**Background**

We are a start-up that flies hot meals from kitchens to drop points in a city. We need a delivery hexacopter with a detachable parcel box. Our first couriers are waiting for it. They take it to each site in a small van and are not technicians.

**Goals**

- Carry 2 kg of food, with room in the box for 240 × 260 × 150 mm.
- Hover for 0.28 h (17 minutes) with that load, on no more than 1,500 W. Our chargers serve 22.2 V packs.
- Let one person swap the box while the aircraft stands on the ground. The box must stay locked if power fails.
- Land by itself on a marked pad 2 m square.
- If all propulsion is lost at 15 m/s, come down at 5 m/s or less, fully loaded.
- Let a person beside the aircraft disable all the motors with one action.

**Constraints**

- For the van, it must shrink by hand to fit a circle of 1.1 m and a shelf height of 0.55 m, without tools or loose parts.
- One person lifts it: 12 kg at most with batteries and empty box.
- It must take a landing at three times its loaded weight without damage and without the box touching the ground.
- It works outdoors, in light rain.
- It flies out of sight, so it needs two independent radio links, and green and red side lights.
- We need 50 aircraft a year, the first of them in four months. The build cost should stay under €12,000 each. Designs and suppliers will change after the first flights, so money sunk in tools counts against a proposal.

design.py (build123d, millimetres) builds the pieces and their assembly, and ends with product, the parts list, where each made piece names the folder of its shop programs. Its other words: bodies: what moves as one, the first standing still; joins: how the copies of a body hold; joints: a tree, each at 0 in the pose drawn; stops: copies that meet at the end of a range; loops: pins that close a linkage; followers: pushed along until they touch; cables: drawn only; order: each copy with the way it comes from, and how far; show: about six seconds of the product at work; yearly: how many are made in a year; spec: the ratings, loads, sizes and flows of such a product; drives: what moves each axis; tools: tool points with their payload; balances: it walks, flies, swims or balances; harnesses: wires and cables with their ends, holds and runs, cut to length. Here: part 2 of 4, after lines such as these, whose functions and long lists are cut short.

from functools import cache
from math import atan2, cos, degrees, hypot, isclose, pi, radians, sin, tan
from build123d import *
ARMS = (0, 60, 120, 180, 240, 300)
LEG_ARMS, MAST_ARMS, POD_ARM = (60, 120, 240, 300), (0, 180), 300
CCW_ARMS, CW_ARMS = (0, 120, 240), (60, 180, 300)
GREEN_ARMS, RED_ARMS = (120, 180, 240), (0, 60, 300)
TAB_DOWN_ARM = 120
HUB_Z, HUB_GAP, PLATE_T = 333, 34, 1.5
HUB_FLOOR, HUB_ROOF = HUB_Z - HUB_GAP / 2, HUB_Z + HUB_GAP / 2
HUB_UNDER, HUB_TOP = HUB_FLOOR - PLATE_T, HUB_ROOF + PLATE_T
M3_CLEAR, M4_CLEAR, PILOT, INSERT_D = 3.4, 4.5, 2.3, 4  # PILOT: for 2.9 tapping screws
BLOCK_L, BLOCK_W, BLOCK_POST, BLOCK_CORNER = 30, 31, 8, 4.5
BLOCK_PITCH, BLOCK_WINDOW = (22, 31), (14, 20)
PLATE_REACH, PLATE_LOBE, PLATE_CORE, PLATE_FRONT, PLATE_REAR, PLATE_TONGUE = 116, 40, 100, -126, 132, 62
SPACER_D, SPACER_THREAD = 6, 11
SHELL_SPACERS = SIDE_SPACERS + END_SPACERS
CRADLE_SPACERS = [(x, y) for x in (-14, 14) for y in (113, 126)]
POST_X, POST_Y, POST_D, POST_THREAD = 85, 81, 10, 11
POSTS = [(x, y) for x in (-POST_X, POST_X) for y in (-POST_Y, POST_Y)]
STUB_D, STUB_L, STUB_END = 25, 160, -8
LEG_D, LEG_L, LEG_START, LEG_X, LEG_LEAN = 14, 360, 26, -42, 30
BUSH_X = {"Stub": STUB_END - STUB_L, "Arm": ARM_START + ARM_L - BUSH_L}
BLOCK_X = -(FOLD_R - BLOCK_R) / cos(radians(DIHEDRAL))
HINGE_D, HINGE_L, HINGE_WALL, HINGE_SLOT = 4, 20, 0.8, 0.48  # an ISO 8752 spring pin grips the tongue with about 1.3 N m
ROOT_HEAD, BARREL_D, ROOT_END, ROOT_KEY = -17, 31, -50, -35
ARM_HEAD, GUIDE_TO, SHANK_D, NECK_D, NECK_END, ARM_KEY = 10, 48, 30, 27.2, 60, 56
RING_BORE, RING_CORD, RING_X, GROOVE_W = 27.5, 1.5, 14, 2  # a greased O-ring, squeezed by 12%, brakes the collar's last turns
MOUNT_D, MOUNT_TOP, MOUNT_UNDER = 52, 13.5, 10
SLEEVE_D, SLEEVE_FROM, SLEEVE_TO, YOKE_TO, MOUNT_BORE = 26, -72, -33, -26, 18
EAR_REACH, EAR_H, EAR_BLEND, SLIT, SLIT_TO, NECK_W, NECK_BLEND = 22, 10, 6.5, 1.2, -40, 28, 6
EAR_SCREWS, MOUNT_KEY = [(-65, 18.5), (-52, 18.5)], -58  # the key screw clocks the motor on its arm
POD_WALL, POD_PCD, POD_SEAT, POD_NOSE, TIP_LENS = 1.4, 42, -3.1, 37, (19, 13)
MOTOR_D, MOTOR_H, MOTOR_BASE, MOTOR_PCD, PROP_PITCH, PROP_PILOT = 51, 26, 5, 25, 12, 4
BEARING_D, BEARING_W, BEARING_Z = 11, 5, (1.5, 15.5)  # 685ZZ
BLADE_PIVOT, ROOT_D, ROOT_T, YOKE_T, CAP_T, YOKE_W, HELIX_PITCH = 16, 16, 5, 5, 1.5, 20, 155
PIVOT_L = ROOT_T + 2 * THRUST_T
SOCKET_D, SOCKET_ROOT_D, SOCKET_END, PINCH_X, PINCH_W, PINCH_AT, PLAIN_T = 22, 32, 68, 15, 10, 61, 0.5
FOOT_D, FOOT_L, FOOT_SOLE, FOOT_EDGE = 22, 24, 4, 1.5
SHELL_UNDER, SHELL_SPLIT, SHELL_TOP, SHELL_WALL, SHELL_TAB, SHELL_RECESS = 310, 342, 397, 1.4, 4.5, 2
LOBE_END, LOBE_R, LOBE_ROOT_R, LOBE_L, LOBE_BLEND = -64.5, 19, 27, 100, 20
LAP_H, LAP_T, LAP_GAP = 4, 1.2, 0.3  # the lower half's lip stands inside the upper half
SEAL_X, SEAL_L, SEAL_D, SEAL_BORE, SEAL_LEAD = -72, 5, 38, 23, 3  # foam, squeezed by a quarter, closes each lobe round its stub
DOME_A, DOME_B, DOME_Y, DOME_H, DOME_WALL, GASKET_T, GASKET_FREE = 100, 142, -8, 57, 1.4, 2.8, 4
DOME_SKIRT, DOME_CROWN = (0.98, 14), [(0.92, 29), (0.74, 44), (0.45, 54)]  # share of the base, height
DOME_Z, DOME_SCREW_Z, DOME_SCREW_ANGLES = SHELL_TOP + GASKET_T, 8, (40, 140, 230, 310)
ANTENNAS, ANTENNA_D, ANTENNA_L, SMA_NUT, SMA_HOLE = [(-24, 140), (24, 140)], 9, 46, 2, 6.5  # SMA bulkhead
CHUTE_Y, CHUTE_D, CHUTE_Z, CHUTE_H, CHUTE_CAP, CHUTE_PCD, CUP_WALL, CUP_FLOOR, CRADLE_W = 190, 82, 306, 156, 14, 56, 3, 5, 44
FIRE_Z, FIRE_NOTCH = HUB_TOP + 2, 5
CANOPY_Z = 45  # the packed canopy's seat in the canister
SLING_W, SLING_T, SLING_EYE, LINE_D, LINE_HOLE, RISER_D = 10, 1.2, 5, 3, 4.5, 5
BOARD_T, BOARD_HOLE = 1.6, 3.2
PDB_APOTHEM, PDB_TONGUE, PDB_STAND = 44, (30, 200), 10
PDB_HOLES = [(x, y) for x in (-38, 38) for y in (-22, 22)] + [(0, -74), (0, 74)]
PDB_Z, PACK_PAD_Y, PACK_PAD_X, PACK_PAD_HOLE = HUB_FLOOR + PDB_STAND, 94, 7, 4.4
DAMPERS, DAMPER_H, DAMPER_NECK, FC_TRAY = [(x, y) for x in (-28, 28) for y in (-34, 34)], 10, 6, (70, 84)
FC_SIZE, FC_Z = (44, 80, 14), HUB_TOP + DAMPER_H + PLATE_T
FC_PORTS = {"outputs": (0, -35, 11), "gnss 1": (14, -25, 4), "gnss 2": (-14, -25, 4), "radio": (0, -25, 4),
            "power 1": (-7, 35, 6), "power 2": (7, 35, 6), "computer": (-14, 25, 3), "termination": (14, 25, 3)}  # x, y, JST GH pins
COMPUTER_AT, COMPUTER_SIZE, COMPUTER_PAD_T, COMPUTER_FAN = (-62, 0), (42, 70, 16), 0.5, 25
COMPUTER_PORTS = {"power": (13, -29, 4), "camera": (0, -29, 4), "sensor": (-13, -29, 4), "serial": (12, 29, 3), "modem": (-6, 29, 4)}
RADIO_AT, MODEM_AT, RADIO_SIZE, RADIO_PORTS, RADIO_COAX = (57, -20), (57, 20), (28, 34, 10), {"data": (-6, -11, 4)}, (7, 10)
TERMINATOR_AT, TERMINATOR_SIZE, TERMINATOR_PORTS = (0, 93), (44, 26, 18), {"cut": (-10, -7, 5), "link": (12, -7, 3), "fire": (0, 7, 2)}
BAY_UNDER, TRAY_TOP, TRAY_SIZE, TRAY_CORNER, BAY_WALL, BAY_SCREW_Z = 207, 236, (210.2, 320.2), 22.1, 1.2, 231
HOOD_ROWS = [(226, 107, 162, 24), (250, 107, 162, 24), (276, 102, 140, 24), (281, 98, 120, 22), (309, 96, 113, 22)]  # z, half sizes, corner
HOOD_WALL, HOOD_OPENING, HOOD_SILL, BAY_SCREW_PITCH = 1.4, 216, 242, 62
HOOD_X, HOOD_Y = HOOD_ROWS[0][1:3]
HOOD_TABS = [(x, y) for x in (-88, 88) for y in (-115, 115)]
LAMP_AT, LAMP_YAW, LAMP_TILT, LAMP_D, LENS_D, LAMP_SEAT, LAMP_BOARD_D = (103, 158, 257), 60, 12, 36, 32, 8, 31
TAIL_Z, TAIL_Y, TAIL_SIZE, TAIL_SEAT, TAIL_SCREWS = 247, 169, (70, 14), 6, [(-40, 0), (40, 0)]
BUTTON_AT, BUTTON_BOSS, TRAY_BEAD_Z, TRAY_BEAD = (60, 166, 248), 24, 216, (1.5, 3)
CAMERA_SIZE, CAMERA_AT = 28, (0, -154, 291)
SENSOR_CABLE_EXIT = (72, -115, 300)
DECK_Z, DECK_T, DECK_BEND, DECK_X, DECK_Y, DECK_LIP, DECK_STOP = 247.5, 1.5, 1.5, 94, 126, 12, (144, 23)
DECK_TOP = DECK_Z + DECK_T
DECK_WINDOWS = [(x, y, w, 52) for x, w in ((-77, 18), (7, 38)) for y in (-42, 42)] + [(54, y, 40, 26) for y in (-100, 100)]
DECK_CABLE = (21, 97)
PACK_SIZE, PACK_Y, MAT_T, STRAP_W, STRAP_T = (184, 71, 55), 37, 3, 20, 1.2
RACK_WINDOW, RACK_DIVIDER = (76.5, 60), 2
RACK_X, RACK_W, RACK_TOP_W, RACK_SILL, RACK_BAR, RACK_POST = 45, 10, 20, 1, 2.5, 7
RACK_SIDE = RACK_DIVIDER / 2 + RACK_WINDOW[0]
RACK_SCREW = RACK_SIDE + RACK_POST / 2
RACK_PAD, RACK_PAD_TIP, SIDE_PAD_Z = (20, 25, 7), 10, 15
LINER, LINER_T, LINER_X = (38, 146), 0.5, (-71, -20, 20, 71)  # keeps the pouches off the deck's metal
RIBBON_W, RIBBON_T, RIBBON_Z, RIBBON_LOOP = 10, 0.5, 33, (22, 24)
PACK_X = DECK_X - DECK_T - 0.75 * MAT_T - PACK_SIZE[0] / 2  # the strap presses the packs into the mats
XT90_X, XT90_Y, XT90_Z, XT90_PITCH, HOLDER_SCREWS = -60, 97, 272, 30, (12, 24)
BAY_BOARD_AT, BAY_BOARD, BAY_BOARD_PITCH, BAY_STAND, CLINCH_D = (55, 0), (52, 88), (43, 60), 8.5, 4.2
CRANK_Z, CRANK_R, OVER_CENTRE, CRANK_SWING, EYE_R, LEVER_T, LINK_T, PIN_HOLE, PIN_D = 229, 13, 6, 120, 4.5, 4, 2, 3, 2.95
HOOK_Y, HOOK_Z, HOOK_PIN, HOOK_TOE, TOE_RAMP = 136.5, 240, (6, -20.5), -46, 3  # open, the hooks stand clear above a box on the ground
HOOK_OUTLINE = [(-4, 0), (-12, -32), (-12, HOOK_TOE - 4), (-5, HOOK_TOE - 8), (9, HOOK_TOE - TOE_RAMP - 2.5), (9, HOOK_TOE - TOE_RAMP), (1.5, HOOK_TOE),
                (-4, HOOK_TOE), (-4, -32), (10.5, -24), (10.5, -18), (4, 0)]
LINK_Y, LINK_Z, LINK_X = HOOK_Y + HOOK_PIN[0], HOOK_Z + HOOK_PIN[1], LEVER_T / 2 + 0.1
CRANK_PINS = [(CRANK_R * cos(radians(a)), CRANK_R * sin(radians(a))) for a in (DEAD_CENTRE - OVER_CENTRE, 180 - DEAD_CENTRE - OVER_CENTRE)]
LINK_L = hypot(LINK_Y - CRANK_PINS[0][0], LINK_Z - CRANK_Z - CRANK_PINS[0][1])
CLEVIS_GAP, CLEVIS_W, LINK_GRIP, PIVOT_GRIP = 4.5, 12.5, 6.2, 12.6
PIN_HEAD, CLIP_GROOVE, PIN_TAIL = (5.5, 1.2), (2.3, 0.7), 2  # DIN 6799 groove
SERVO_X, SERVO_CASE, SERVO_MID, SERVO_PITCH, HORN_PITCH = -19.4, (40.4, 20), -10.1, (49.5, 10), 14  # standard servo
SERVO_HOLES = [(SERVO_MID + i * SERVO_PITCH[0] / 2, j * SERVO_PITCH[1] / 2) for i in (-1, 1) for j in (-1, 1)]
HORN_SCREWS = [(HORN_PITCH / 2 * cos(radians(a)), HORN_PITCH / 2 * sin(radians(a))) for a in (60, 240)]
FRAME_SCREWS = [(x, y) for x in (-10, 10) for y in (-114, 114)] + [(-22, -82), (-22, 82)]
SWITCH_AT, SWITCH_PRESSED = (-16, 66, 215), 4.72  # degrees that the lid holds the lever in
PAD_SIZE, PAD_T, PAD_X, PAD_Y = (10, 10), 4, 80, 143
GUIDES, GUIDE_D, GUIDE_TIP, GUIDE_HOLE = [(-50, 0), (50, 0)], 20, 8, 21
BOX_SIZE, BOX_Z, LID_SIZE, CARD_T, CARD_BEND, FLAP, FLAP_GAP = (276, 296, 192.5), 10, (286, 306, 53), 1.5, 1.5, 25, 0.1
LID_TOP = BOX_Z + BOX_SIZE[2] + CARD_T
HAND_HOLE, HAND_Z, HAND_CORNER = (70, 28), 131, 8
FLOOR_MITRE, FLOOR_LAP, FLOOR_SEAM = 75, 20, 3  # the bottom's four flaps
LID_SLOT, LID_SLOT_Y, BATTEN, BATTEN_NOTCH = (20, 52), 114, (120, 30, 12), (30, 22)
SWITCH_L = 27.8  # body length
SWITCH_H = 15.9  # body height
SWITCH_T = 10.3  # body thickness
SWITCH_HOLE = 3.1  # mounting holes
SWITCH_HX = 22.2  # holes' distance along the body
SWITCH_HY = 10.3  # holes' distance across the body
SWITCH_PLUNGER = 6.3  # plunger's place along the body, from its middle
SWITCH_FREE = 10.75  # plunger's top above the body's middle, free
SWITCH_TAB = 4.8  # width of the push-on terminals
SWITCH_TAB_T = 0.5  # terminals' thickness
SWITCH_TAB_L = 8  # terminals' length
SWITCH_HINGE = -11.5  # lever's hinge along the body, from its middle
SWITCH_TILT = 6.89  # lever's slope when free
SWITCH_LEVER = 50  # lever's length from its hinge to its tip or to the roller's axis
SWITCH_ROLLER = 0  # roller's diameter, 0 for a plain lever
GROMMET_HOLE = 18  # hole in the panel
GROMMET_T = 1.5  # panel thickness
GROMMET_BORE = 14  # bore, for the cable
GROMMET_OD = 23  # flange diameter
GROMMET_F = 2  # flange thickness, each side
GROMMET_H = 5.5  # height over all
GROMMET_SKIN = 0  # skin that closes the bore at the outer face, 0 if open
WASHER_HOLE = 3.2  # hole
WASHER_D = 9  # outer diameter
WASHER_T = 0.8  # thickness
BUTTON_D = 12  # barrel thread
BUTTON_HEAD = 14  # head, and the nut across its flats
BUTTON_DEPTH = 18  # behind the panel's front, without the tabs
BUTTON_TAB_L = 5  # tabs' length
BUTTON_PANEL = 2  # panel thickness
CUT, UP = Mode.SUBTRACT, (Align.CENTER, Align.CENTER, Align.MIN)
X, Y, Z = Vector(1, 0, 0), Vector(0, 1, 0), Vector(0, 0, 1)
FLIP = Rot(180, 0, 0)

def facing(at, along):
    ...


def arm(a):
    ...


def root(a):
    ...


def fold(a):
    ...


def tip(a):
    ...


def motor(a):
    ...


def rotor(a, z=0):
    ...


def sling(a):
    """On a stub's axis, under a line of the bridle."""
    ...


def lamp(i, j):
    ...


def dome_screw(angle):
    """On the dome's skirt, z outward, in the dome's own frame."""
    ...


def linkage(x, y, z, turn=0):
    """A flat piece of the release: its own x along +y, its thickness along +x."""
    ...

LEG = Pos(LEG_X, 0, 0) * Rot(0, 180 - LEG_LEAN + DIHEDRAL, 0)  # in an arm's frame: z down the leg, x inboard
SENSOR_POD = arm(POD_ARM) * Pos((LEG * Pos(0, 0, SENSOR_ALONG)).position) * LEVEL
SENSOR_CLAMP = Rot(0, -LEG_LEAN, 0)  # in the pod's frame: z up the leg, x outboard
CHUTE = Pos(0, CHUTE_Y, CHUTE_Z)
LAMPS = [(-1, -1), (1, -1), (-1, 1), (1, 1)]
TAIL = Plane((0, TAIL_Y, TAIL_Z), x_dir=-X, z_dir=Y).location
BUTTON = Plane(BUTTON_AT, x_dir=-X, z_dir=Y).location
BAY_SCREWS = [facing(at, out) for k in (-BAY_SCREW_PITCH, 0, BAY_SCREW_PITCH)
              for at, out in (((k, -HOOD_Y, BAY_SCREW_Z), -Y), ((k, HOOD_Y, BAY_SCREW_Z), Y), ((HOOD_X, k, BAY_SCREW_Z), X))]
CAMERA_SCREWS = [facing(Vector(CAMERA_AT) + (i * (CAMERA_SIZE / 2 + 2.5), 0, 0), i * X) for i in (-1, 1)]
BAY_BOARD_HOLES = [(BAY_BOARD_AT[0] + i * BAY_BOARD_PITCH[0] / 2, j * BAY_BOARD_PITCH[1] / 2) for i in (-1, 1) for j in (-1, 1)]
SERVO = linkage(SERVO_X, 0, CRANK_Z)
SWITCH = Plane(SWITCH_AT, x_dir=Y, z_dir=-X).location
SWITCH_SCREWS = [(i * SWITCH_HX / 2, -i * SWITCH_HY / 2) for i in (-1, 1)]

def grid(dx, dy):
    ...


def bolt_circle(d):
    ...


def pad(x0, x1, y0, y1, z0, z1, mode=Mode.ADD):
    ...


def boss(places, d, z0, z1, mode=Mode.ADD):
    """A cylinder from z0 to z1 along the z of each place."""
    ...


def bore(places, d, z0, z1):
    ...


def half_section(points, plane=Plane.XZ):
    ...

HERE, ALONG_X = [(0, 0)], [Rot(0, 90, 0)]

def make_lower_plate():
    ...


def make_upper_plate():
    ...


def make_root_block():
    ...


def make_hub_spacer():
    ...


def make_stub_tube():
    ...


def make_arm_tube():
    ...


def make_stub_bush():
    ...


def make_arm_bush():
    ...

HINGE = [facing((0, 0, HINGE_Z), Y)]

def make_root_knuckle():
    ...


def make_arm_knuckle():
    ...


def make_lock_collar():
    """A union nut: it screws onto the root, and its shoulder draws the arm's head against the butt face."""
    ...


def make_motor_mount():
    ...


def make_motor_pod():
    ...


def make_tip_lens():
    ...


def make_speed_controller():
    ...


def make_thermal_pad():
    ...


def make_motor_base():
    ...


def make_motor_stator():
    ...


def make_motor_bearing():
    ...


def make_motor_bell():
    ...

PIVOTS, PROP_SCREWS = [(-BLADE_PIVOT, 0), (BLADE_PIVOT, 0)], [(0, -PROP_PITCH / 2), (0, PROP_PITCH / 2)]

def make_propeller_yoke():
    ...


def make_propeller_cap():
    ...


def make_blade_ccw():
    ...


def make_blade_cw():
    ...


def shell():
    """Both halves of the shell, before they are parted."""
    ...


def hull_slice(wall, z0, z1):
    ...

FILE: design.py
def make_lower_shell():
    with BuildPart() as half:
        add(hull_slice(SHELL_WALL + LAP_GAP, -1, LAP_H))  # the lip
        add(hull_slice(SHELL_WALL / 2, -2, -0.4))  # and the ledge that it stands on
        add(hull_slice(SHELL_WALL + LAP_GAP + LAP_T, -3, LAP_H + 1), mode=CUT)
        bore([arm(a) * ALONG_X[0] for a in ARMS], 2 * LOBE_ROOT_R, SEAL_X - 0.5, 0)
        pad(-CRADLE_W / 2 - 1, CRADLE_W / 2 + 1, PLATE_REAR, CHUTE_Y, HUB_FLOOR, HUB_ROOF, CUT)
        add(shell().split(Plane.XY.offset(SHELL_SPLIT), Keep.BOTTOM))
    return half.part


def make_upper_shell():
    return split(shell(), Plane.XY.offset(SHELL_SPLIT), Keep.TOP)


def make_lobe_seal():
    with BuildPart() as seal:
        boss(HERE, SEAL_D, 0, SEAL_L)
        with BuildSketch():
            Circle(SEAL_BORE / 2)
            SlotCenterPoint((0, SEAL_BORE / 2), (0, STUB_D / 2 + 1), SEAL_LEAD)  # way for a mast's lead, filled with silicone
        extrude(amount=SEAL_L, mode=CUT)
    return seal.part


def dome_line(wall):
    """Skirt and crown across the dome's width, or with a wall those of its inside."""
    a = DOME_A - 0.85 * wall
    with BuildLine() as line:
        skirt = Line((a, 0), (a * DOME_SKIRT[0], DOME_SKIRT[1]))
        crown = [(a * share, z - wall * (z - DOME_SKIRT[1]) / (DOME_H - DOME_SKIRT[1])) for share, z in DOME_CROWN]
        Spline(skirt @ 1, *crown, (0, DOME_H - wall), tangents=(skirt % 1, (-1, 0)))
        Polyline((0, DOME_H - wall), (0, 0), (a, 0))
    return line.line


def make_dome():
    with BuildPart() as dome:
        with BuildSketch(Plane.XZ):
            make_face(dome_line(0).edges())
            make_face(dome_line(DOME_WALL).edges(), mode=CUT)
        revolve()
        scale(by=(1, DOME_B / DOME_A, 1), about=(0, 0, 0))
        bore([dome_screw(a) for a in DOME_SCREW_ANGLES], M3_CLEAR, -4, 2)
    return dome.part


def make_dome_gasket():
    with BuildPart() as gasket:
        with BuildSketch():
            Ellipse(DOME_A + 1, DOME_B + 1)
            Ellipse(DOME_A - 4.2, DOME_B - 4.2, mode=CUT)
        extrude(amount=GASKET_FREE)  # squeezed by 30% under the dome's rim
    return gasket.part


def make_antenna():
    with BuildPart() as rod:
        revolve(half_section([(0, 0), (ANTENNA_D / 2, 0), (ANTENNA_D / 2, 12), (3.5, 14), (2.5, ANTENNA_L), (0, ANTENNA_L)]))
        fillet(rod.edges().group_by(Axis.Z)[-1], 2)
        bore(HERE, 6.35, 0, 8)
    return rod.part


def make_antenna_socket():
    with BuildPart() as socket:
        with BuildSketch():
            RegularPolygon(4, 6, major_radius=False)
        extrude(amount=-2)
        boss(HERE, 6.35, 0, 10)
        boss(HERE, 3, -6, 0)
    return socket.part


def make_antenna_nut():
    with BuildPart() as nut:
        with BuildSketch():
            RegularPolygon(4, 6, major_radius=False)
            Circle(6.35 / 2, mode=CUT)
        extrude(amount=SMA_NUT)
    return nut.part


# ---- Parachute
def make_parachute_cradle():
    """Bears the canister and its launcher's recoil. The canopy pulls on the bridle only."""
    cup = [(0, CHUTE_Y)]
    with BuildPart() as cradle:
        with BuildSketch(Plane.XY.offset(HUB_FLOOR)):
            with Locations((0, 135)):
                RectangleRounded(CRADLE_W, 56, 5)
            with Locations((0, 126)):
                RectangleRounded(15, 32, 4, mode=CUT)
        extrude(amount=HUB_GAP)
        boss(cup, CHUTE_D + 0.6 + 2 * CUP_WALL, CHUTE_Z - CUP_FLOOR, HUB_ROOF)
        with Locations((0, CHUTE_Y, HUB_ROOF)):
            CounterSinkHole(CHUTE_D / 2 + 0.3, CHUTE_D / 2 + 1, HUB_ROOF - CHUTE_Z, 90)
        bore(cup, 38, 0, CHUTE_Z)
        bore([CHUTE * Pos(x, y) for x, y in bolt_circle(CHUTE_PCD)], M4_CLEAR, -CUP_FLOOR, 0)
        bore(CRADLE_SPACERS, SPACER_D + 0.5, HUB_FLOOR, HUB_ROOF)
    return cradle.part


FIRE_PORT = facing((0, -CHUTE_D / 2, FIRE_Z - CHUTE_Z), -Y)
RISER_Z = CHUTE_H - 10


def riser_notch(z0, z1):
    pad(-RISER_D / 2 - 1, RISER_D / 2 + 1, -CHUTE_D, 0, z0, z1, CUT)


def make_parachute_canister():
    with BuildPart() as canister:
        boss(HERE, CHUTE_D, 0, CHUTE_H - 2)
        bore(HERE, CHUTE_D - 3, CANOPY_Z, CHUTE_H)
        bore(HERE, CHUTE_D - 14, 10, CANOPY_Z)
        boss(HERE, 26, 10, CANOPY_Z)  # launcher
        riser_notch(RISER_Z - RISER_D - 2, CHUTE_H)
        bore(bolt_circle(CHUTE_PCD), 4, 0, 9.5)
    return canister.part


def make_parachute_canopy():
    with BuildPart() as pack:
        boss(HERE, CHUTE_D - 3.4, CANOPY_Z, CHUTE_H - 2)
        fillet(pack.edges().group_by(Axis.Z)[-1], 8)
    return pack.part


def make_parachute_cap():
    with BuildPart() as cap:
        boss(HERE, CHUTE_D + 3, CHUTE_H - CHUTE_CAP, CHUTE_H)
        fillet(cap.edges().group_by(Axis.Z)[-1], 2)
        bore(HERE, CHUTE_D, 0, CHUTE_H - 2)
        riser_notch(0, RISER_Z + RISER_D)
    return cap.part


SLING_TOP = STUB_D / 2 + SLING_EYE + 2.5 * SLING_T


def make_bridle_sling():
    """Sewn webbing, hitched round a stub; a line of the bridle is spliced into its eye."""
    with BuildPart() as loop:
        with BuildSketch(Plane.YZ):
            for z, d in ((0, STUB_D), (SLING_TOP - SLING_T - SLING_EYE / 2, SLING_EYE)):
                with Locations((0, z)):
                    Circle(d / 2 + SLING_T)
                    Circle(d / 2, mode=CUT)
        extrude(amount=SLING_W / 2, both=True)
    return loop.part


# ---- Avionics
def make_distribution_board():
    with BuildPart() as board:
        with BuildSketch() as outline:
            RegularPolygon(PDB_APOTHEM, 6, major_radius=False, rotation=30)
            Rectangle(*PDB_TONGUE)
            fillet(outline.vertices(), 2)
        extrude(amount=BOARD_T)
        bore(PDB_HOLES, BOARD_HOLE, 0, BOARD_T)
        bore(grid(2 * PACK_PAD_X, 2 * PACK_PAD_Y), PACK_PAD_HOLE, 0, BOARD_T)
    return board.part


def make_controller_tray():
    with BuildPart() as tray:
        with BuildSketch():
            RectangleRounded(*FC_TRAY, 7)
            RectangleRounded(24, 50, 6, mode=CUT)
        extrude(amount=PLATE_T)
        bore(DAMPERS, DAMPER_NECK, 0, PLATE_T)
    return tray.part


def make_damper():
    with BuildPart() as ball:
        boss(HERE, 12, 0, DAMPER_H)
        fillet(ball.edges().filter_by(GeomType.CIRCLE), 2)
        boss(HERE, DAMPER_NECK, -PLATE_T, DAMPER_H + PLATE_T)
        with Locations(Pos(0, 0, DAMPER_H + PLATE_T), Pos(0, 0, -PLATE_T) * FLIP):
            Cone(DAMPER_NECK / 2 + 0.8, DAMPER_NECK / 2 - 0.3, 1.5, align=UP)
        bore(HERE, 3, -DAMPER_H, 2 * DAMPER_H)
    return ball.part


def module(size, ports):
    """A cased unit with JST GH sockets in its top."""
    with BuildPart() as case:
        Box(*size, align=UP)
        fillet(case.edges().filter_by(Axis.Z), 2.5)
        for x, y, pins in ports.values():
            with Locations((x, y, size[2])):
                Box(1.25 * pins + 1.8, 4.6, 7, mode=CUT)
    return case.part


def make_flight_controller():
    with BuildPart() as unit:
        add(module(FC_SIZE, FC_PORTS))
        with BuildSketch(Plane.XY.offset(FC_SIZE[2])):
            RectangleRounded(36, 36, 3)  # isolated inertial units
        extrude(amount=18)
    return unit.part


def make_computer():
    with BuildPart() as unit:
        add(module(COMPUTER_SIZE, COMPUTER_PORTS))
        with BuildSketch(Plane.XY.offset(COMPUTER_SIZE[2])):
            with GridLocations(5, 0, 7, 1):
                Rectangle(1.5, 46)  # cooling fins
            RectangleRounded(COMPUTER_FAN + 2, COMPUTER_FAN + 2, 2)
            Circle(COMPUTER_FAN / 2, mode=CUT)
            Circle(5)
            with PolarLocations(7.5, 7):
                Rectangle(8, 1.2, rotation=25)  # its fan
        extrude(amount=5)
    return unit.part


def make_computer_pad():
    return flat_pad(COMPUTER_SIZE[:2], COMPUTER_PAD_T)  # leads the computer's heat into the hub's metal


def make_radio():
    with BuildPart() as unit:
        add(module(RADIO_SIZE, RADIO_PORTS))
        boss([RADIO_COAX], 2, RADIO_SIZE[2], RADIO_SIZE[2] + 1.2)  # U.FL
    return unit.part


def make_termination_unit():
    return module(TERMINATOR_SIZE, TERMINATOR_PORTS)


# ---- Bay
def deck_cutouts():
    with BuildSketch() as cuts:
        for x, y, w, h in DECK_WINDOWS:
            with Locations((x, y)):
                RectangleRounded(w, h, 5)
        with Locations(*BAY_BOARD_HOLES):
            Circle(CLINCH_D / 2)
        with Locations(*POSTS):
            Circle(M4_CLEAR / 2)
        with Locations(*HOOD_TABS, *FRAME_SCREWS, *grid(2 * RACK_X, 2 * RACK_SCREW), *[(XT90_X + x, j * XT90_Y) for x in HOLDER_SCREWS for j in (-1, 1)]):
            Circle(M3_CLEAR / 2)
        with Locations(DECK_CABLE):
            Circle(GROMMET_HOLE / 2)
    return cuts.sketch


def channel(plane, width, height, t, bend):
    """The section of a sheet with both edges bent up."""
    with BuildSketch(plane) as section:
        with Locations((0, height)):
            RectangleRounded(width, 2 * height, bend + t)
            RectangleRounded(width - 2 * t, 2 * (height - t), bend, mode=CUT)
            Rectangle(width, height, align=(Align.CENTER, Align.MIN), mode=CUT)
    return section.sketch


def make_battery_deck():
    corner = DECK_BEND + DECK_T
    with BuildPart() as deck:
        extrude(channel(Plane.XZ, 2 * DECK_X, DECK_STOP[1], DECK_T, DECK_BEND), DECK_STOP[0] / 2, both=True)
        split(bisect_by=Plane.YZ, keep=Keep.TOP)  # end stop on the closed side only
        extrude(channel(Plane.YZ.offset(-DECK_X), 2 * DECK_Y, DECK_LIP, DECK_T, DECK_BEND), 2 * DECK_X)
        for j in (-1, 1):
            pad(DECK_X - corner - 1.5, DECK_X, j * DECK_STOP[0] / 2, j * (DECK_STOP[0] / 2 + 2), 0, DECK_T, CUT)  # bend reliefs
        with BuildSketch(Plane.XZ):  # the outside of the stop's bend
            with Locations((DECK_X - corner, corner)):
                Rectangle(corner, corner, align=(Align.MIN, Align.MAX))
                Circle(corner, mode=CUT)
        extrude(amount=DECK_STOP[0] / 2, both=True, mode=CUT)
        extrude(deck_cutouts(), DECK_T, mode=CUT)
    return deck.part


def make_battery():
    with BuildPart() as pack:
        Box(*PACK_SIZE, align=UP)
        fillet(pack.edges(), 3)
    return pack.part


def flat_pad(size, t):
    with BuildPart() as sheet:
        with BuildSketch():
            RectangleRounded(*size, 3)
        extrude(amount=t)
    return sheet.part


def make_deck_mat():
    return flat_pad((STRAP_W, PACK_SIZE[1] - 6), MAT_T)


def make_deck_liner():
    return flat_pad(LINER, LINER_T)


def make_parcel_pad():
    return flat_pad(PAD_SIZE, PAD_T)  # soft sponge, ASTM D1056 grade 1: squeezed by a quarter, the four press with 14 N at most


RACK_PAD_SECTION = [(-RACK_PAD[0] / 2, 0), (RACK_PAD[0] / 2, 0), (RACK_PAD_TIP / 2, RACK_PAD[2]), (-RACK_PAD_TIP / 2, RACK_PAD[2])]


def make_rack_pad():
    """Soft sponge strip; the pack runs up its sloping flank."""
    with BuildPart() as strip:
        extrude(half_section(RACK_PAD_SECTION), RACK_PAD[1] / 2, both=True)
    return strip.part


def make_pull_ribbon():
    """Goes round the pack, with a loop for a finger at its open end."""
    with BuildPart() as ribbon:
        with BuildSketch():
            for grow, mode in ((RIBBON_T, Mode.ADD), (0, CUT)):
                RectangleRounded(PACK_SIZE[0] + 2 * grow, PACK_SIZE[1] + 2 * grow, 3 + grow, mode=mode)
                with Locations((-(PACK_SIZE[0] + RIBBON_LOOP[0]) / 2 - 1.5 * RIBBON_T, -PACK_SIZE[1] / 4)):
                    RectangleRounded(RIBBON_LOOP[0] + 2 * grow, RIBBON_LOOP[1] + 2 * grow, 7 + grow, mode=mode)
        extrude(amount=RIBBON_W / 2, both=True)
    return ribbon.part


def make_battery_rack():
    """Both packs slide in through two of these; pads press them onto the sill and against the divider."""
    roof, half = RACK_SILL + RACK_WINDOW[1], RACK_SCREW + RACK_POST / 2
    with BuildPart() as rack:
        with BuildSketch():  # posts and divider, rounded to lead the packs in
            with Locations((0, -RACK_SCREW), (0, RACK_SCREW)):
                RectangleRounded(RACK_W, RACK_POST, 2)
            with Locations((0, -RACK_SIDE - 0.8), (0, RACK_SIDE + 0.8)):
                Rectangle(RACK_TOP_W, 1.6)  # seats of the side pads
            SlotOverall(RACK_W, RACK_DIVIDER)
        extrude(amount=roof)
        extrude(half_section([(-RACK_W / 2, 0), (RACK_W / 2, 0), (RACK_W / 2 - 1, RACK_SILL), (1 - RACK_W / 2, RACK_SILL)]), RACK_SCREW, both=True)
        with BuildSketch(Plane.XY.offset(roof)):
            RectangleRounded(RACK_TOP_W, 2 * half, 3)
        extrude(amount=RACK_BAR)
        bore([(0, -RACK_SCREW), (0, RACK_SCREW)], PILOT, 0, 10)
    return rack.part


def make_strap():
    """From post to post across the packs' open ends."""
    r, (x, y) = POST_D / 2, POSTS[1]
    end, corner = PACK_X - PACK_SIZE[0] / 2 + r, PACK_Y + PACK_SIZE[1] / 2 - r + 1.5
    with BuildSketch() as core:
        Polygon((x, y), (end, corner), (end, -corner), (x, -y), align=None)
    inside, outside = offset(core.sketch, r), offset(core.sketch, r + STRAP_T)
    with BuildPart() as strap:
        with BuildSketch():
            add(outside)
            add(inside, mode=CUT)
            Rectangle(-2 * x, 2 * DECK_Y, mode=CUT)
            with Locations(*POSTS[:2]):
                Circle(r + 2 * STRAP_T)
                Circle(r, mode=CUT)
        extrude(amount=STRAP_W)
    return strap.part


def make_socket_holder():
    """Origin in the middle of the socket's flange; the plug comes from -x.
    One side is open, so that the socket goes in and out with its wires on."""
    foot = DECK_TOP - XT90_Z
    with BuildPart() as holder:
        pad(0, 8, -12, 4.5, foot, 20)
        pad(0, HOLDER_SCREWS[1] + 4, -4.5, 4.5, foot, foot + 9)
        fillet(holder.edges().filter_by(Axis.X).group_by(Axis.Z)[-1], 3)
        pad(0, 8, -5.3, 5.3, -10.8, 10.8, CUT)  # XT90 body
        bore([facing((0, 0, k * XT90_PITCH / 2), X) for k in (-1, 1)], PILOT, 0, 8)
        bore([(x, 0) for x in HOLDER_SCREWS], PILOT, foot, foot + 9)
    return holder.part


def make_power_socket():
    with BuildPart() as socket:
        with BuildSketch(Plane.YZ):
            RectangleRounded(14, 37, 4)
        extrude(amount=-2.5)
        pad(0, 12, -5.1, 5.1, -10.6, 10.6)
        pad(-2.5, 7.5, -4, 4, -9.5, 9.5, CUT)
        boss([facing((0, 0, k * 5.5), X) for k in (-1, 1)], 6, 12, 16)  # solder cups
        bore([facing((0, 0, k * XT90_PITCH / 2), X) for k in (-1, 1)], 3.2, -3, 0)
    return socket.part


def make_power_plug():
    with BuildPart() as plug:
        with BuildSketch(Plane.YZ.offset(-2.5)):
            RectangleRounded(10, 21, 2.5)
        extrude(amount=-20)
        pad(-2.5, 7.5, -4.02, 4.02, -9.52, 9.52)  # XT90, a tight push fit
    return plug.part


def make_grommet():
    with BuildPart() as grommet:
        with Locations((0, 0, GROMMET_F / 2), (0, 0, -GROMMET_T - GROMMET_F / 2)):
            Cylinder(GROMMET_OD / 2, GROMMET_F)
        fillet(grommet.edges(), 0.4 * GROMMET_F)
        with Locations((0, 0, -GROMMET_T / 2)):
            Cylinder(GROMMET_HOLE / 2, GROMMET_T)  # the groove that the panel sits in
        with Locations((0, 0, GROMMET_F - GROMMET_SKIN)):
            Cylinder(GROMMET_BORE / 2, GROMMET_H - GROMMET_SKIN, align=(Align.CENTER, Align.CENTER, Align.MAX), mode=Mode.SUBTRACT)
        rims = grommet.edges().filter_by(GeomType.CIRCLE).filter_by(lambda e: abs(e.radius - GROMMET_BORE / 2) < 0.01).sort_by(Axis.Z)
        fillet(rims[:1] if GROMMET_SKIN else rims, 0.2 * GROMMET_F)
    return grommet.part


def hood_body(wall):
    with BuildPart() as body:
        for k, (z, x, y, corner) in enumerate(HOOD_ROWS):
            with BuildSketch(Plane.XY.offset(z - (0.7 * wall if 0 < k < len(HOOD_ROWS) - 1 else 0))):
                RectangleRounded(2 * (x - wall), 2 * (y - wall), corner - wall)
        loft(ruled=True)
    return body.part


def make_bay_hood():
    lamps = [lamp(i, j) for i, j in LAMPS]
    with BuildPart() as hood:
        add(hood_body(0))
        boss(lamps, LAMP_D, -40, 0)
        with BuildSketch(Plane(TAIL)):
            RectangleRounded(TAIL_SIZE[0] + 4, TAIL_SIZE[1] + 4, 4)
            SlotCenterPoint((0, 0), TAIL_SCREWS[1], 8)
        extrude(amount=-16)
        boss([BUTTON], BUTTON_BOSS, -16, 0)
        half, (_, y, z) = CAMERA_SIZE / 2, CAMERA_AT
        pad(-half - 2.5, half + 2.5, y - 8, -100, HOOD_ROWS[1][0] + 2, z + 8)  # the camera's cheeks
        pad(-half - 0.2, half + 0.2, y - half, -100, HOOD_ROWS[2][0] + 0.5, z + half, CUT)
        add(hood_body(0))
        for k in (-1.5, -0.5, 0.5, 1.5):  # ribs on the closed side
            pad(HOOD_X - 4, HOOD_X + 2, k * BAY_SCREW_PITCH - 2, k * BAY_SCREW_PITCH + 2, HOOD_ROWS[0][0], HOOD_ROWS[1][0] - 1)
        add(hood_body(HOOD_WALL), mode=CUT)
        boss(lamps, LAMP_D, -LAMP_SEAT - 1.5, 0)
        bore(lamps, LENS_D + 0.5, -LAMP_SEAT, 6)
        bore(lamps, LAMP_BOARD_D - 5, -38, 0)
        with BuildSketch(Plane(TAIL)):
            RectangleRounded(TAIL_SIZE[0] + 0.5, TAIL_SIZE[1] + 0.5, 2)
        extrude(amount=-TAIL_SEAT, mode=CUT)
        with BuildSketch(Plane(TAIL)):
            SlotOverall(16, 8)
        extrude(amount=-16, mode=CUT)
        bore([TAIL * Pos(at) for at in TAIL_SCREWS], PILOT, -10, 0)
        bore([BUTTON], BUTTON_BOSS - 3, -17, -BUTTON_PANEL)
        bore([BUTTON], BUTTON_D + 0.3, -BUTTON_PANEL, 0)
        with BuildSketch(Plane.YZ.offset(-66)):  # the batteries go in here
            with Locations((0, HOOD_SILL + 50)):
                RectangleRounded(HOOD_OPENING, 100, 8)
        extrude(amount=-50, mode=CUT)
        for x, y in HOOD_TABS:
            side = x / abs(x)
            pad(x - 4.5 * side, (HOOD_X - 1.8) * side, y - 4.5, y + 4.5, DECK_TOP, DECK_TOP + 9.5)
            pad(x, (HOOD_X - 0.7) * side, y - 4.5, y + 4.5, DECK_TOP, DECK_TOP + 4)
        bore(HOOD_TABS, PILOT, DECK_TOP, DECK_TOP + 10)
        bore(BAY_SCREWS + CAMERA_SCREWS, M3_CLEAR, -3, 1)
        bore([facing(CAMERA_AT, Y)], 9, 0, 50)
        bore([facing(SENSOR_CABLE_EXIT, Y)], 8, -6, 6)
    return hood.part


def make_bay_tray():
    with BuildPart() as tray:
        with BuildSketch(Plane.XY.offset(BAY_UNDER)):
            RectangleRounded(*TRAY_SIZE, TRAY_CORNER)
        extrude(amount=TRAY_TOP - BAY_UNDER)
        fillet(tray.edges().group_by(Axis.Z)[0], 5)
        offset(amount=-BAY_WALL, openings=tray.faces().sort_by(Axis.Z)[-1])
        with BuildSketch(Plane.XY.offset(TRAY_BEAD_Z)):  # bead round the wall
            RectangleRounded(TRAY_SIZE[0] + 2 * TRAY_BEAD[0], TRAY_SIZE[1] + 2 * TRAY_BEAD[0], TRAY_CORNER + TRAY_BEAD[0])
            RectangleRounded(TRAY_SIZE[0] - BAY_WALL, TRAY_SIZE[1] - BAY_WALL, TRAY_CORNER - BAY_WALL / 2, mode=CUT)
        extrude(amount=TRAY_BEAD[1])
        for i in (-1, 1):
            pad(i * PAD_X - 0.6, i * PAD_X + 0.6, -PAD_Y - 5, PAD_Y + 5, BAY_UNDER + 1, BAY_UNDER + 6)  # ribs over the pads
        boss(GUIDES, GUIDE_D, LID_TOP - CARD_T, BAY_UNDER)  # pegs that centre the parcel
        with Locations(*[(x, y, LID_TOP - 6) for x, y in GUIDES]):
            Cone(GUIDE_TIP / 2, GUIDE_D / 2, 6 - CARD_T, align=UP)
        boss(GUIDES, GUIDE_D + 10, LID_TOP + 1.3, BAY_UNDER)  # shoulders stop the lid before the switch bottoms
        bore(GUIDES, GUIDE_D - 4, LID_TOP - CARD_T, BAY_UNDER + BAY_WALL)
        boss(BAY_SCREWS, 7, -10.5, -HOOD_WALL - 0.1)
        bore(BAY_SCREWS, PILOT, -11, 0)
        with BuildSketch(Plane.XY.offset(BAY_UNDER)):
            with Locations((0, HOOK_Y - 20), (0, 20 - HOOK_Y)):
                RectangleRounded(8, 62, 2)
            with Locations((SWITCH_AT[0] - 1.6, SWITCH_AT[1])):
                RectangleRounded(20, 32, 1)
            with Locations((SWITCH_AT[0] - SWITCH_T / 2, SWITCH_AT[1] + SWITCH_HINGE + SWITCH_LEVER / 2)):
                RectangleRounded(8, SWITCH_LEVER + 4, 1)
        extrude(amount=BAY_WALL, mode=CUT)
    return tray.part


def make_bay_board():
    with BuildPart() as board:
        add(flat_pad(BAY_BOARD, BOARD_T))
        bore(grid(*BAY_BOARD_PITCH), BOARD_HOLE, 0, BOARD_T)
    return board.part


def make_lamp_board():
    with BuildPart() as board:
        Cylinder(LAMP_BOARD_D / 2, BOARD_T, align=UP)
    return board.part


def make_lamp_lens():
    with BuildPart() as lens:
        boss(HERE, LENS_D, BOARD_T - LAMP_SEAT, 4)
        fillet(lens.edges().group_by(Axis.Z)[-1], 3.5)
        bore(HERE, LENS_D - 4, -LAMP_SEAT, 1.5)
    return lens.part


def make_tail_board():
    with BuildPart() as board:
        with BuildSketch():
            RectangleRounded(*TAIL_SIZE, 2)
        extrude(amount=BOARD_T)
    return board.part


def make_tail_lens():
    with BuildPart() as lens:
        with BuildSketch(Plane.XY.offset(BOARD_T - TAIL_SEAT)):
            RectangleRounded(*TAIL_SIZE, 2)
        extrude(amount=TAIL_SEAT)
        offset(amount=-1.2, openings=lens.faces().sort_by(Axis.Z)[0])
        with BuildSketch():  # ears
            SlotCenterPoint((0, 0), TAIL_SCREWS[1], 8)
            Rectangle(TAIL_SIZE[0] - 1, TAIL_SIZE[1], mode=CUT)
        extrude(amount=BOARD_T)
        bore(TAIL_SCREWS, M3_CLEAR, 0, BOARD_T)
    return lens.part


def make_arming_switch():
    with BuildPart() as body:
        boss(HERE, BUTTON_HEAD, 0, 1.5)
        chamfer(body.edges().sort_by(Axis.Z)[-1], 0.8)
        boss(HERE, BUTTON_D, -12, 0)
        boss(HERE, BUTTON_D - 2, -BUTTON_DEPTH, 0)
        for x in (-2.5, 2.5):
            pad(x - 0.25, x + 0.25, -1.1, 1.1, -BUTTON_DEPTH - BUTTON_TAB_L, -BUTTON_DEPTH)
        bore(HERE, 9.2, -2.6, 1.5)
    return body.part


def make_arming_button():
    with BuildPart() as button:
        boss(HERE, 9, -1, 1.8)
        fillet(button.edges().sort_by(Axis.Z)[-1], 0.25)
    return button.part


def make_arming_nut():
    with BuildPart() as nut:
        with BuildSketch(Plane.XY.offset(-BUTTON_PANEL)):
            RegularPolygon(BUTTON_HEAD / 2, 6, major_radius=False)
            Circle(BUTTON_D / 2 + 0.04, mode=CUT)
        extrude(amount=-3)
    return nut.part


def make_camera():
    with BuildPart() as camera:
        Box(CAMERA_SIZE, CAMERA_SIZE, CAMERA_SIZE)
        fillet(camera.edges().filter_by(Axis.Y), 3)
        front = [facing((0, -CAMERA_SIZE / 2, 0), -Y)]
        boss(front, 16, 0, 4)
        bore(front, 11, 3, 4)
        bore([Pos(-Vector(CAMERA_AT)) * s for s in CAMERA_SCREWS], 3, -9, 0)
    return camera.part

# ---- Parcel release
def make_release_frame():
    under, end = DECK_Z - 2, HOOK_Y + 6
    with BuildPart() as frame:
        with BuildSketch(Plane.XY.offset(under)):
            Rectangle(CLEVIS_W, 2 * end)
            with Locations((-10, 0)):
                RectangleRounded(33, 174, 4)
            with Locations((1, 3)):
                Rectangle(8, 28, mode=CUT)  # the crank swings up into this
        extrude(amount=2)
        for j in (-1, 1):  # a channel to each hook, ending as its clevis
            pad(-CLEVIS_W / 2, CLEVIS_W / 2, j * 80, j * end, HOOK_Z - 6, under)
            pad(-CLEVIS_GAP / 2, CLEVIS_GAP / 2, j * 80, j * end, HOOK_Z - 6, under, CUT)
            bore([facing((0, j * HOOK_Y, HOOK_Z), X)], PIN_HOLE + 0.2, -CLEVIS_W, CLEVIS_W)
        with Locations(SERVO):
            pad(SERVO_MID - 29, SERVO_MID + 29, -10, under - CRANK_Z, -8, 0)
            pad(SERVO_MID - SERVO_CASE[0] / 2 - 0.3, SERVO_MID + SERVO_CASE[0] / 2 + 0.3, -11, SERVO_CASE[1] / 2 + 0.3, -8, 0, CUT)
            bore(SERVO_HOLES, PILOT, -8, 0)
        y, z = CRANK_PINS[1]
        pad(-LEVER_T / 2 - 3, LEVER_T / 2 - 0.3, y - 6, y + 0.5, CRANK_Z + z + EYE_R, under)  # stop past centre
        with Locations(SWITCH):
            pad(-14.5, 14.5, SWITCH_AT[2] - under, 8.4, -7, 0)
            pad(-7.5, 7.5, SWITCH_AT[2] - under + 4, 2, -7, 0, CUT)
            bore(SWITCH_SCREWS, PILOT, -7, 0)
        for x, y in FRAME_SCREWS[:2]:
            pad(x, -x, y - 4, y + 4, DECK_Z - 9, DECK_Z)  # bars from screw to screw carry the hooks
        boss(FRAME_SCREWS, 8, DECK_Z - 9, DECK_Z)
        bore(FRAME_SCREWS, PILOT, DECK_Z - 9, DECK_Z)
    return frame.part


def make_crank():
    with BuildPart() as crank:
        with BuildSketch():
            Circle(HORN_PITCH / 2 + 3.5)
            for x, y in CRANK_PINS:
                SlotCenterPoint((x / 2, y / 2), (x, y), 2 * EYE_R)
        extrude(amount=LEVER_T)
        bore(CRANK_PINS, PIN_HOLE, 0, LEVER_T)
        bore(HORN_SCREWS, 3.2, 0, LEVER_T)
        bore(HERE, 6, 0, LEVER_T)
    return crank.part


def make_link():
    with BuildPart() as link:
        with BuildSketch():
            SlotCenterPoint((LINK_L / 2, 0), (0, 0), 8)
        extrude(amount=LINK_T)
        bore([(0, 0), (LINK_L, 0)], PIN_HOLE, 0, LINK_T)
    return link.part


def make_hook():
    with BuildPart() as hook:
        with BuildSketch() as outline:
            Polygon(*HOOK_OUTLINE, align=None)
            fillet([v for v in outline.vertices() if v.Y < 0], 1.4)
            Circle(EYE_R)
        extrude(amount=LEVER_T)
        bore([(0, 0), HOOK_PIN], PIN_HOLE, 0, LEVER_T)
    return hook.part


def clevis_pin(grip):
    (head, high), (groove, wide), r, end = PIN_HEAD, CLIP_GROOVE, PIN_D / 2, grip + PIN_TAIL
    with BuildPart() as pin:
        revolve(half_section([(0, -high), (head / 2, -high), (head / 2, 0), (r, 0), (r, grip), (groove / 2, grip), (groove / 2, grip + wide),
                              (r, grip + wide), (r, end - 0.3), (r - 0.3, end), (0, end)]))
    return pin.part


def make_link_pin():
    return clevis_pin(LINK_GRIP)


def make_hook_pin():
    return clevis_pin(PIVOT_GRIP)


def make_servo_case():
    with BuildPart() as case:
        with BuildSketch(Plane((SERVO_MID, 0, -26.7))):
            RectangleRounded(*SERVO_CASE, 1)
        extrude(amount=36.7)
        with BuildSketch(Plane((SERVO_MID, 0, 0))):
            RectangleRounded(54.5, SERVO_CASE[1], 1.6)
        extrude(amount=2.5)
        bore(SERVO_HOLES, 4.4, 0, 2.5)
        boss(HERE, 13, 10, 11.6)
        boss([(-8, 0)], 10, 10, 11.6)
        bore(HERE, 6, 6, 11.6)
    return case.part


HORN_FACE = -LEVER_T / 2 - SERVO_X


def make_servo_output():
    with BuildPart() as output:
        boss(HERE, 5.9, 6, HORN_FACE + 1.5)  # 25-tooth spline and its screw
        boss(HERE, 9, 12, HORN_FACE)
        boss(HERE, 20, HORN_FACE - 4.5, HORN_FACE)  # aluminium disc horn
        bore(HORN_SCREWS, 3, HORN_FACE - 4.5, HORN_FACE)
    return output.part


def make_switch_body():
    mid = SWITCH_T / 2
    with BuildPart() as body:
        with Locations((0, 0, mid)):
            Box(SWITCH_L, SWITCH_H, SWITCH_T)
        fillet(body.edges().filter_by(Axis.Z), 1)
        with Locations(*[(SWITCH_HINGE, SWITCH_H / 2 + 0.2, z) for z in (1.2, SWITCH_T - 1.2)]):
            Box(3, 2, 2.4)  # ears that hold the lever's pin
        with Locations((SWITCH_HINGE, SWITCH_H / 2 + 0.25, mid)):
            Cylinder(0.8, SWITCH_T - 2, mode=Mode.SUBTRACT)
        with Locations(*[(s * SWITCH_HX / 2, -s * SWITCH_HY / 2, mid) for s in (-1, 1)]):
            Cylinder(SWITCH_HOLE / 2, SWITCH_T, mode=Mode.SUBTRACT)
        with Locations((0, 0, SWITCH_T)):
            Box(14, 8, 0.5, mode=Mode.SUBTRACT)  # the sunk field for the ratings
        with Locations(Location((SWITCH_PLUNGER, SWITCH_H / 2, mid), (90, 0, 0))):
            Cylinder(2, 12, mode=Mode.SUBTRACT)
        with Locations((-9, -SWITCH_H / 2 - SWITCH_TAB_L / 2 + 0.5, mid)):
            Box(SWITCH_TAB_T, SWITCH_TAB_L + 1, SWITCH_TAB)  # common
        with Locations(*[(SWITCH_L / 2 + SWITCH_TAB_L / 2 - 0.5, y, mid) for y in (4.5, -1.5)]):
            Box(SWITCH_TAB_L + 1, SWITCH_TAB_T, SWITCH_TAB)  # normally closed, normally open
        with Locations(Location((-9, -SWITCH_H / 2 - SWITCH_TAB_L + 3, mid), (0, 90, 0))):
            Cylinder(0.8, 3, mode=Mode.SUBTRACT)
        with Locations(Location((SWITCH_L / 2 + SWITCH_TAB_L - 3, 1.5, mid), (90, 0, 0))):
            Cylinder(0.8, 9, mode=Mode.SUBTRACT)
    return body.part


def make_switch_lever():
    hinge, mid = SWITCH_H / 2 + 0.25, SWITCH_T / 2
    with BuildPart() as lever:
        with Locations((SWITCH_HINGE, hinge, mid)):
            Cylinder(0.7, SWITCH_T - 2.2)  # the pin that it swings on
        with Locations(Location((SWITCH_HINGE, hinge, mid), (0, 0, SWITCH_TILT))):
            with Locations((SWITCH_LEVER / 2, 0.65, 0)):
                Box(SWITCH_LEVER, 0.5, 4.4)
            if SWITCH_ROLLER:
                with Locations(*[(SWITCH_LEVER, 0.4 + SWITCH_ROLLER / 4 + 0.5, z) for z in (-1.95, 1.95)]):
                    Box(3, SWITCH_ROLLER / 2 + 1, 0.5)  # cheeks
                with Locations((SWITCH_LEVER, 1.2 + SWITCH_ROLLER / 2, 0)):
                    Cylinder(SWITCH_ROLLER / 2, 3.2)  # the roller, which turns on its rivet
                    Cylinder(0.8, 5)
        with Locations(Location((SWITCH_PLUNGER, SWITCH_FREE + 0.1, mid), (90, 0, 0))):
            Cylinder(1.5, 4, align=(Align.CENTER, Align.CENTER, Align.MIN))  # the plunger, which goes down with the lever
    return lever.part


# ---- Parcel box
def carton(w, d, h):
    """An open carton from one blank: four walls, and a glue flap at each end of the side walls."""
    corner, inside = CARD_BEND + CARD_T, d - 2 * (CARD_T + FLAP_GAP)
    with BuildPart() as box:
        with BuildSketch(Plane.XY.offset(corner + 2)):
            RectangleRounded(w, inside, corner)
            RectangleRounded(w - 2 * CARD_T, inside - 2 * CARD_T, CARD_BEND, mode=CUT)
            Rectangle(w - 2 * FLAP, d, mode=CUT)
        extrude(amount=h - corner - 2)
        extrude(channel(Plane.XZ, w, h, CARD_T, CARD_BEND), inside / 2 - corner, both=True)
        extrude(channel(Plane.YZ, d, h, CARD_T, CARD_BEND), w / 2 - corner, both=True)
    return box.part


def floor_flap(width, root, reach):
    """Corners of a bottom flap, along its wall and inward from it; it narrows along the box's diagonals."""
    side = [(width / 2, root), (width / 2 - FLOOR_MITRE + root, FLOOR_MITRE), (width / 2 - FLOOR_MITRE + root, reach)]
    return side + [(-u, v) for u, v in side[::-1]]


BOX_CORNER, FLAP_LIFT = CARD_BEND + CARD_T, CARD_T + FLAP_GAP
BOX_FOOT = BOX_CORNER + FLAP_LIFT + 2
END_FLAP = floor_flap(BOX_SIZE[0] - 2 * BOX_CORNER - 4, BOX_CORNER, (BOX_SIZE[1] - FLOOR_SEAM) / 2)
SIDE_FLAP = (BOX_SIZE[1] - 2 * BOX_CORNER - 8, FLOOR_MITRE + FLOOR_LAP)


def make_box():
    """Four walls from one strip, with a glued lap. The front and rear flaps are glued under the side flaps."""
    (w, d, h), foot = BOX_SIZE, BOX_FOOT
    with BuildPart() as box:
        with BuildSketch(Plane.XY.offset(foot)):
            for rear, keep in ((d / 2, Keep.TOP), (d / 2 - FLAP_LIFT, Keep.BOTTOM)):
                with BuildSketch():
                    with Locations((0, (rear - d / 2) / 2)):
                        RectangleRounded(w, rear + d / 2, BOX_CORNER)
                        RectangleRounded(w - 2 * CARD_T, rear + d / 2 - 2 * CARD_T, CARD_BEND, mode=CUT)
                    split(bisect_by=Plane.YZ, keep=keep)
            with Locations((FLAP - w / 2, 0)):
                Rectangle(w / 2 - FLAP, d, align=Align.MIN, mode=CUT)
            with Locations((0, d / 2)):
                Rectangle(w - 2 * BOX_CORNER, CARD_T, align=(Align.CENTER, Align.MAX))
        extrude(amount=h - foot)
        with BuildPart():
            extrude(channel(Plane.XZ.shift_origin((0, 0, FLAP_LIFT)), w, foot, CARD_T, CARD_BEND), SIDE_FLAP[0] / 2, both=True)
            pad(SIDE_FLAP[1] - w / 2, w / 2 - SIDE_FLAP[1], -d, d, 0, foot, CUT)
        with BuildPart():
            extrude(channel(Plane.YZ, d, foot + 1, CARD_T, CARD_BEND), END_FLAP[0][0], both=True)
            pad(-w, w, BOX_CORNER - d / 2, d / 2 - BOX_CORNER, 0, foot, CUT)
        with BuildSketch():
            with PolarLocations(0, 2):
                Polygon(*[(u, v - d / 2) for u, v in END_FLAP], align=None)
        extrude(amount=CARD_T)
        with BuildSketch(Plane.YZ):
            with Locations((0, HAND_Z)):
                RectangleRounded(*HAND_HOLE, HAND_CORNER)
        extrude(amount=w, both=True, mode=CUT)
    return box.part


def make_box_lid():
    with BuildPart() as lid:
        add(carton(*LID_SIZE))
        with BuildSketch():
            with Locations((0, -LID_SLOT_Y), (0, LID_SLOT_Y)):
                RectangleRounded(*LID_SLOT, 2)
            with Locations(*GUIDES):
                Circle(GUIDE_HOLE / 2)
        extrude(amount=CARD_T, mode=CUT)
    return lid.part


def make_box_batten():
    """The hook's toe goes into the notch in its lower edge."""
    with BuildPart() as batten:
        add(flat_pad(BATTEN[:2], BATTEN[2]))
        with BuildSketch():
            with Locations((0, -BATTEN[1] / 2)):
                RectangleRounded(BATTEN_NOTCH[0], 2 * BATTEN_NOTCH[1], 4)
        extrude(amount=BATTEN[2], mode=CUT)
    return batten.part


# ---- Standard parts
def screw(d, length, head, high, crown, key):
    with BuildPart() as bolt:
        Cylinder(head / 2, high, align=UP)
        fillet(bolt.edges().group_by(Axis.Z)[-1], crown)
        boss(HERE, d, -length, 0)
        with BuildSketch(Plane.XY.offset(high)):
            if key:
                RegularPolygon(key / 2, 6, major_radius=False)
            else:
                Rectangle(d, 0.7)
                Rectangle(0.7, d)
        extrude(amount=-0.55 * high, mode=CUT)
    return bolt.part


@cache
def make_cap_screw(d, length):  # ISO 4762
    return screw(d, length, {2.5: 4.5, 3: 5.5}[d], d, 0.3, d - 0.5)


@cache
def make_button_screw(d, length):  # ISO 7380
    return screw(d, length, 1.9 * d, 0.55 * d, 0.47 * d, {3: 2, 4: 2.5}[d])


@cache
def make_tapping_screw(d, length):
    return screw(d, length, 1.9 * d, 0.83 * d, 0.35 * d, 0)


def hexagon(length):
    with BuildPart() as bar:
        with BuildSketch():
            RegularPolygon(2.75, 6, major_radius=False)
            Circle(1.5, mode=CUT)
        extrude(amount=length)
    return bar.part


@cache
def make_standoff(length):
    return hexagon(length)


def make_lock_nut():  # ISO 10511 M3
    with BuildPart() as nut:
        add(hexagon(2.4))
        boss(HERE, 5.2, 2.4, 4)
        bore(HERE, 3, 0, 4)
    return nut.part


def make_large_washer():
    with BuildPart() as washer:
        Cylinder(WASHER_D / 2, WASHER_T, align=(Align.CENTER, Align.CENTER, Align.MIN))
        fillet(washer.edges().filter_by(GeomType.CIRCLE).sort_by(Axis.Z)[-1], 0.2 * WASHER_T)  # the punch rolls one edge over
        Hole(WASHER_HOLE / 2)
    return washer.part


def washer(hole, d, t):
    with BuildPart() as ring:
        boss(HERE, d, 0, t)
        bore(HERE, hole, 0, t)
    return ring.part


def make_plain_washer():  # ISO 7089 M3
    return washer(3.2, 7, PLAIN_T)


def make_canister_washer():  # ISO 7093 M4
    return washer(4.3, 12, 1)


def make_clinch_standoff():  # flush with the deck's top
    return washer(3, CLINCH_D, BAY_STAND + DECK_T)


def make_sealing_washer():
    return washer(3, 6, 1)


def make_o_ring():
    with BuildPart() as ring:
        Torus((RING_BORE + RING_CORD) / 2, RING_CORD / 2)
    return ring.part


def make_insert():
    with BuildPart() as insert:
        boss(HERE, INSERT_D, -4, 0)
        bore(HERE, 3, -4, 0)
    return insert.part


def make_hinge_pin():  # ISO 8752
    with BuildPart() as pin:
        Cylinder(HINGE_D / 2, HINGE_L, align=UP)
        chamfer(pin.edges().filter_by(GeomType.CIRCLE), HINGE_WALL / 2)
        bore(HERE, HINGE_D - 2 * HINGE_WALL, 0, HINGE_L)
        pad(-HINGE_SLOT / 2, HINGE_SLOT / 2, -HINGE_D, 0, 0, HINGE_L, CUT)
    return pin.part


def make_e_clip():  # DIN 6799 2.3
    with BuildPart() as clip:
        with BuildSketch():
            Circle(3)
            Circle(CLIP_GROOVE[0] / 2, mode=CUT)
            Rectangle(3, 1.9, align=(Align.MIN, Align.CENTER), mode=CUT)
        extrude(amount=0.6)
    return clip.part


if __name__ == "__main__":
    ALL_SPACERS = SHELL_SPACERS + CRADLE_SPACERS
    SIDES = (-1, 1)
    BLADE_Z, CAP_Z = MOTOR_H + YOKE_T + PIVOT_L / 2, MOTOR_H + YOKE_T + PIVOT_L
    LENS = Pos(POD_NOSE, 0, 0) * Plane.YZ.location
    FOOT = LEG * Pos(0, 0, LEG_START + LEG_L + FOOT_SOLE) * FLIP
    PINCHES = [arm(a) * LEG * Pos(PINCH_X, 0, PINCH_AT) for a in LEG_ARMS] + [SENSOR_POD * SENSOR_CLAMP * Pos(PINCH_X, 0, 0)]
    STOP_MATS = [Pos(DECK_X - DECK_T, j * PACK_Y, DECK_TOP + DECK_BEND + STRAP_W / 2) * Rot(0, -90, 0) for j in SIDES]
    PAD_SEATS = [seat for j in SIDES for seat in (Pos(0, j * PACK_Y, RACK_WINDOW[1]) * FLIP, Pos(0, j * RACK_SIDE, SIDE_PAD_Z) * Rot(90 * j, 0, 0))]
    JOINT_PINS = [(y, CRANK_Z + z) for y, z in CRANK_PINS] + [(LINK_Y, LINK_Z), (-LINK_Y, LINK_Z)]
    lock_nut, e_clip, tip_lens, lamp_lens, radio = make_lock_nut(), make_e_clip(), make_tip_lens(), make_lamp_lens(), make_radio()
    hub_screw, long_screw, key_screw, tapping_screw = make_button_screw(3, 8), make_button_screw(3, 12), make_cap_screw(3, 4), make_tapping_screw(2.9, 9.5)
    large_washer = make_large_washer()

    def copies(piece, places):
        return [place * piece for place in places]

    def above(points, z):
        return [Pos(x, y, z) for x, y in points]

    def below(points, z):
        return [Pos(x, y, z) * FLIP for x, y in points]

    def on(frame, places, arms=ARMS):
        return [frame(a) * place for a in arms for place in places]

    def blades(arms):
        return on(rotor, [Rot(0, 0, turn) * Pos(BLADE_PIVOT, 0, BLADE_Z) for turn in (0, 180)], arms)

    def link(start, end):
        return linkage(LINK_X, *start, degrees(atan2(end[1] - start[1], end[0] - start[0])))

    assembly = Compound(children=[
        Pos(0, 0, HUB_UNDER) * make_lower_plate(),  # Lower plate-1
        Pos(0, 0, HUB_ROOF) * make_upper_plate(),  # Upper plate-1
        *copies(make_root_block(), map(root, ARMS)),  # Root block
        *copies(hub_screw, on(root, below(grid(*BLOCK_PITCH), HUB_UNDER - HUB_Z))),  # Lower hub screw
        *copies(hub_screw, on(root, above(grid(*BLOCK_PITCH), HUB_TOP - HUB_Z)) + above(CRADLE_SPACERS, HUB_TOP)),  # Upper hub screw
        *copies(make_hub_spacer(), above(ALL_SPACERS, HUB_FLOOR)),  # Hub spacer
        *copies(hub_screw, below(CRADLE_SPACERS, HUB_UNDER)),  # Spacer screw
        *copies(make_stub_tube(), map(arm, ARMS)),  # Stub tube
        *copies(make_stub_bush(), on(arm, [facing((BUSH_X["Stub"], 0, 0), X)])),  # Stub bush
        *copies(make_lobe_seal(), on(arm, [Plane.YZ.offset(SEAL_X).location])),  # Lobe seal
        *copies(make_bridle_sling(), map(sling, LEG_ARMS)),  # Bridle sling
        *copies(make_arm_bush(), on(arm, [facing((BUSH_X["Arm"], 0, 0), X)])),  # Arm bush
        *copies(make_root_knuckle(), map(fold, ARMS)),  # Root knuckle
        *copies(key_screw, on(arm, [facing((BLOCK_X, BLOCK_W / 2, 0), Y)])),  # Block key screw
        *copies(key_screw, on(arm, below([(ROOT_KEY, 0)], -BARREL_D / 2))),  # Root key screw
        *copies(make_o_ring(), on(arm, [facing((RING_X, 0, 0), X)])),  # Collar O-ring
        *copies(make_hinge_pin(), on(fold, [HINGE[0] * Pos(0, 0, -HINGE_L / 2)])),  # Hinge pin
        *copies(make_arm_knuckle(), map(fold, ARMS)),  # Arm knuckle
        *copies(make_lock_collar(), [arm(a) * Rot(180 * (a == TAB_DOWN_ARM), 0, 0) for a in ARMS]),  # Lock collar
        *copies(make_arm_tube(), map(arm, ARMS)),  # Arm tube
        *copies(make_cap_screw(2.5, 3), on(arm, below([(ARM_KEY, 0)], -NECK_D / 2))),  # Arm key screw
        *copies(make_motor_mount(), map(tip, ARMS)),  # Motor mount
        *copies(make_cap_screw(3, 10), on(tip, above(EAR_SCREWS, EAR_H / 2))),  # Mount screw
        *copies(make_cap_screw(2.5, 3), on(tip, below([(MOUNT_KEY, 0)], -SLEEVE_D / 2))),  # Mount key screw
        *copies(make_motor_base(), map(motor, ARMS)),  # Motor base
        *copies(make_motor_stator(), map(motor, ARMS)),  # Motor stator
        *copies(make_motor_bearing(), on(motor, [Pos(0, 0, z) for z in BEARING_Z])),  # Motor bearing
        *copies(make_motor_bell(), map(rotor, ARMS)),  # Motor bell
        *copies(hub_screw, on(tip, below(bolt_circle(MOTOR_PCD), MOUNT_UNDER))),  # Base screw
        *copies(make_thermal_pad(), map(tip, ARMS)),  # Thermal pad
        *copies(make_speed_controller(), map(tip, ARMS)),  # Speed controller
        *copies(make_motor_pod(), map(tip, ARMS)),  # Motor pod
        *copies(make_cap_screw(2.5, 16), on(tip, below(bolt_circle(POD_PCD), POD_SEAT))),  # Pod screw
        *copies(tip_lens, on(tip, [LENS], GREEN_ARMS)),  # Green tip lens
        *copies(tip_lens, on(tip, [LENS], RED_ARMS)),  # Red tip lens
        *copies(make_propeller_yoke(), [rotor(a, MOTOR_H) for a in ARMS]),  # Propeller yoke
        *copies(make_button_screw(3, 10), on(rotor, above(PROP_SCREWS, MOTOR_H + YOKE_T))),  # Yoke screw
        *copies(make_blade_ccw(), blades(CCW_ARMS)),  # Propeller blade CCW
        *copies(make_blade_cw(), blades(CW_ARMS)),  # Propeller blade CW
        *copies(make_propeller_cap(), [rotor(a, CAP_Z) for a in ARMS]),  # Propeller cap
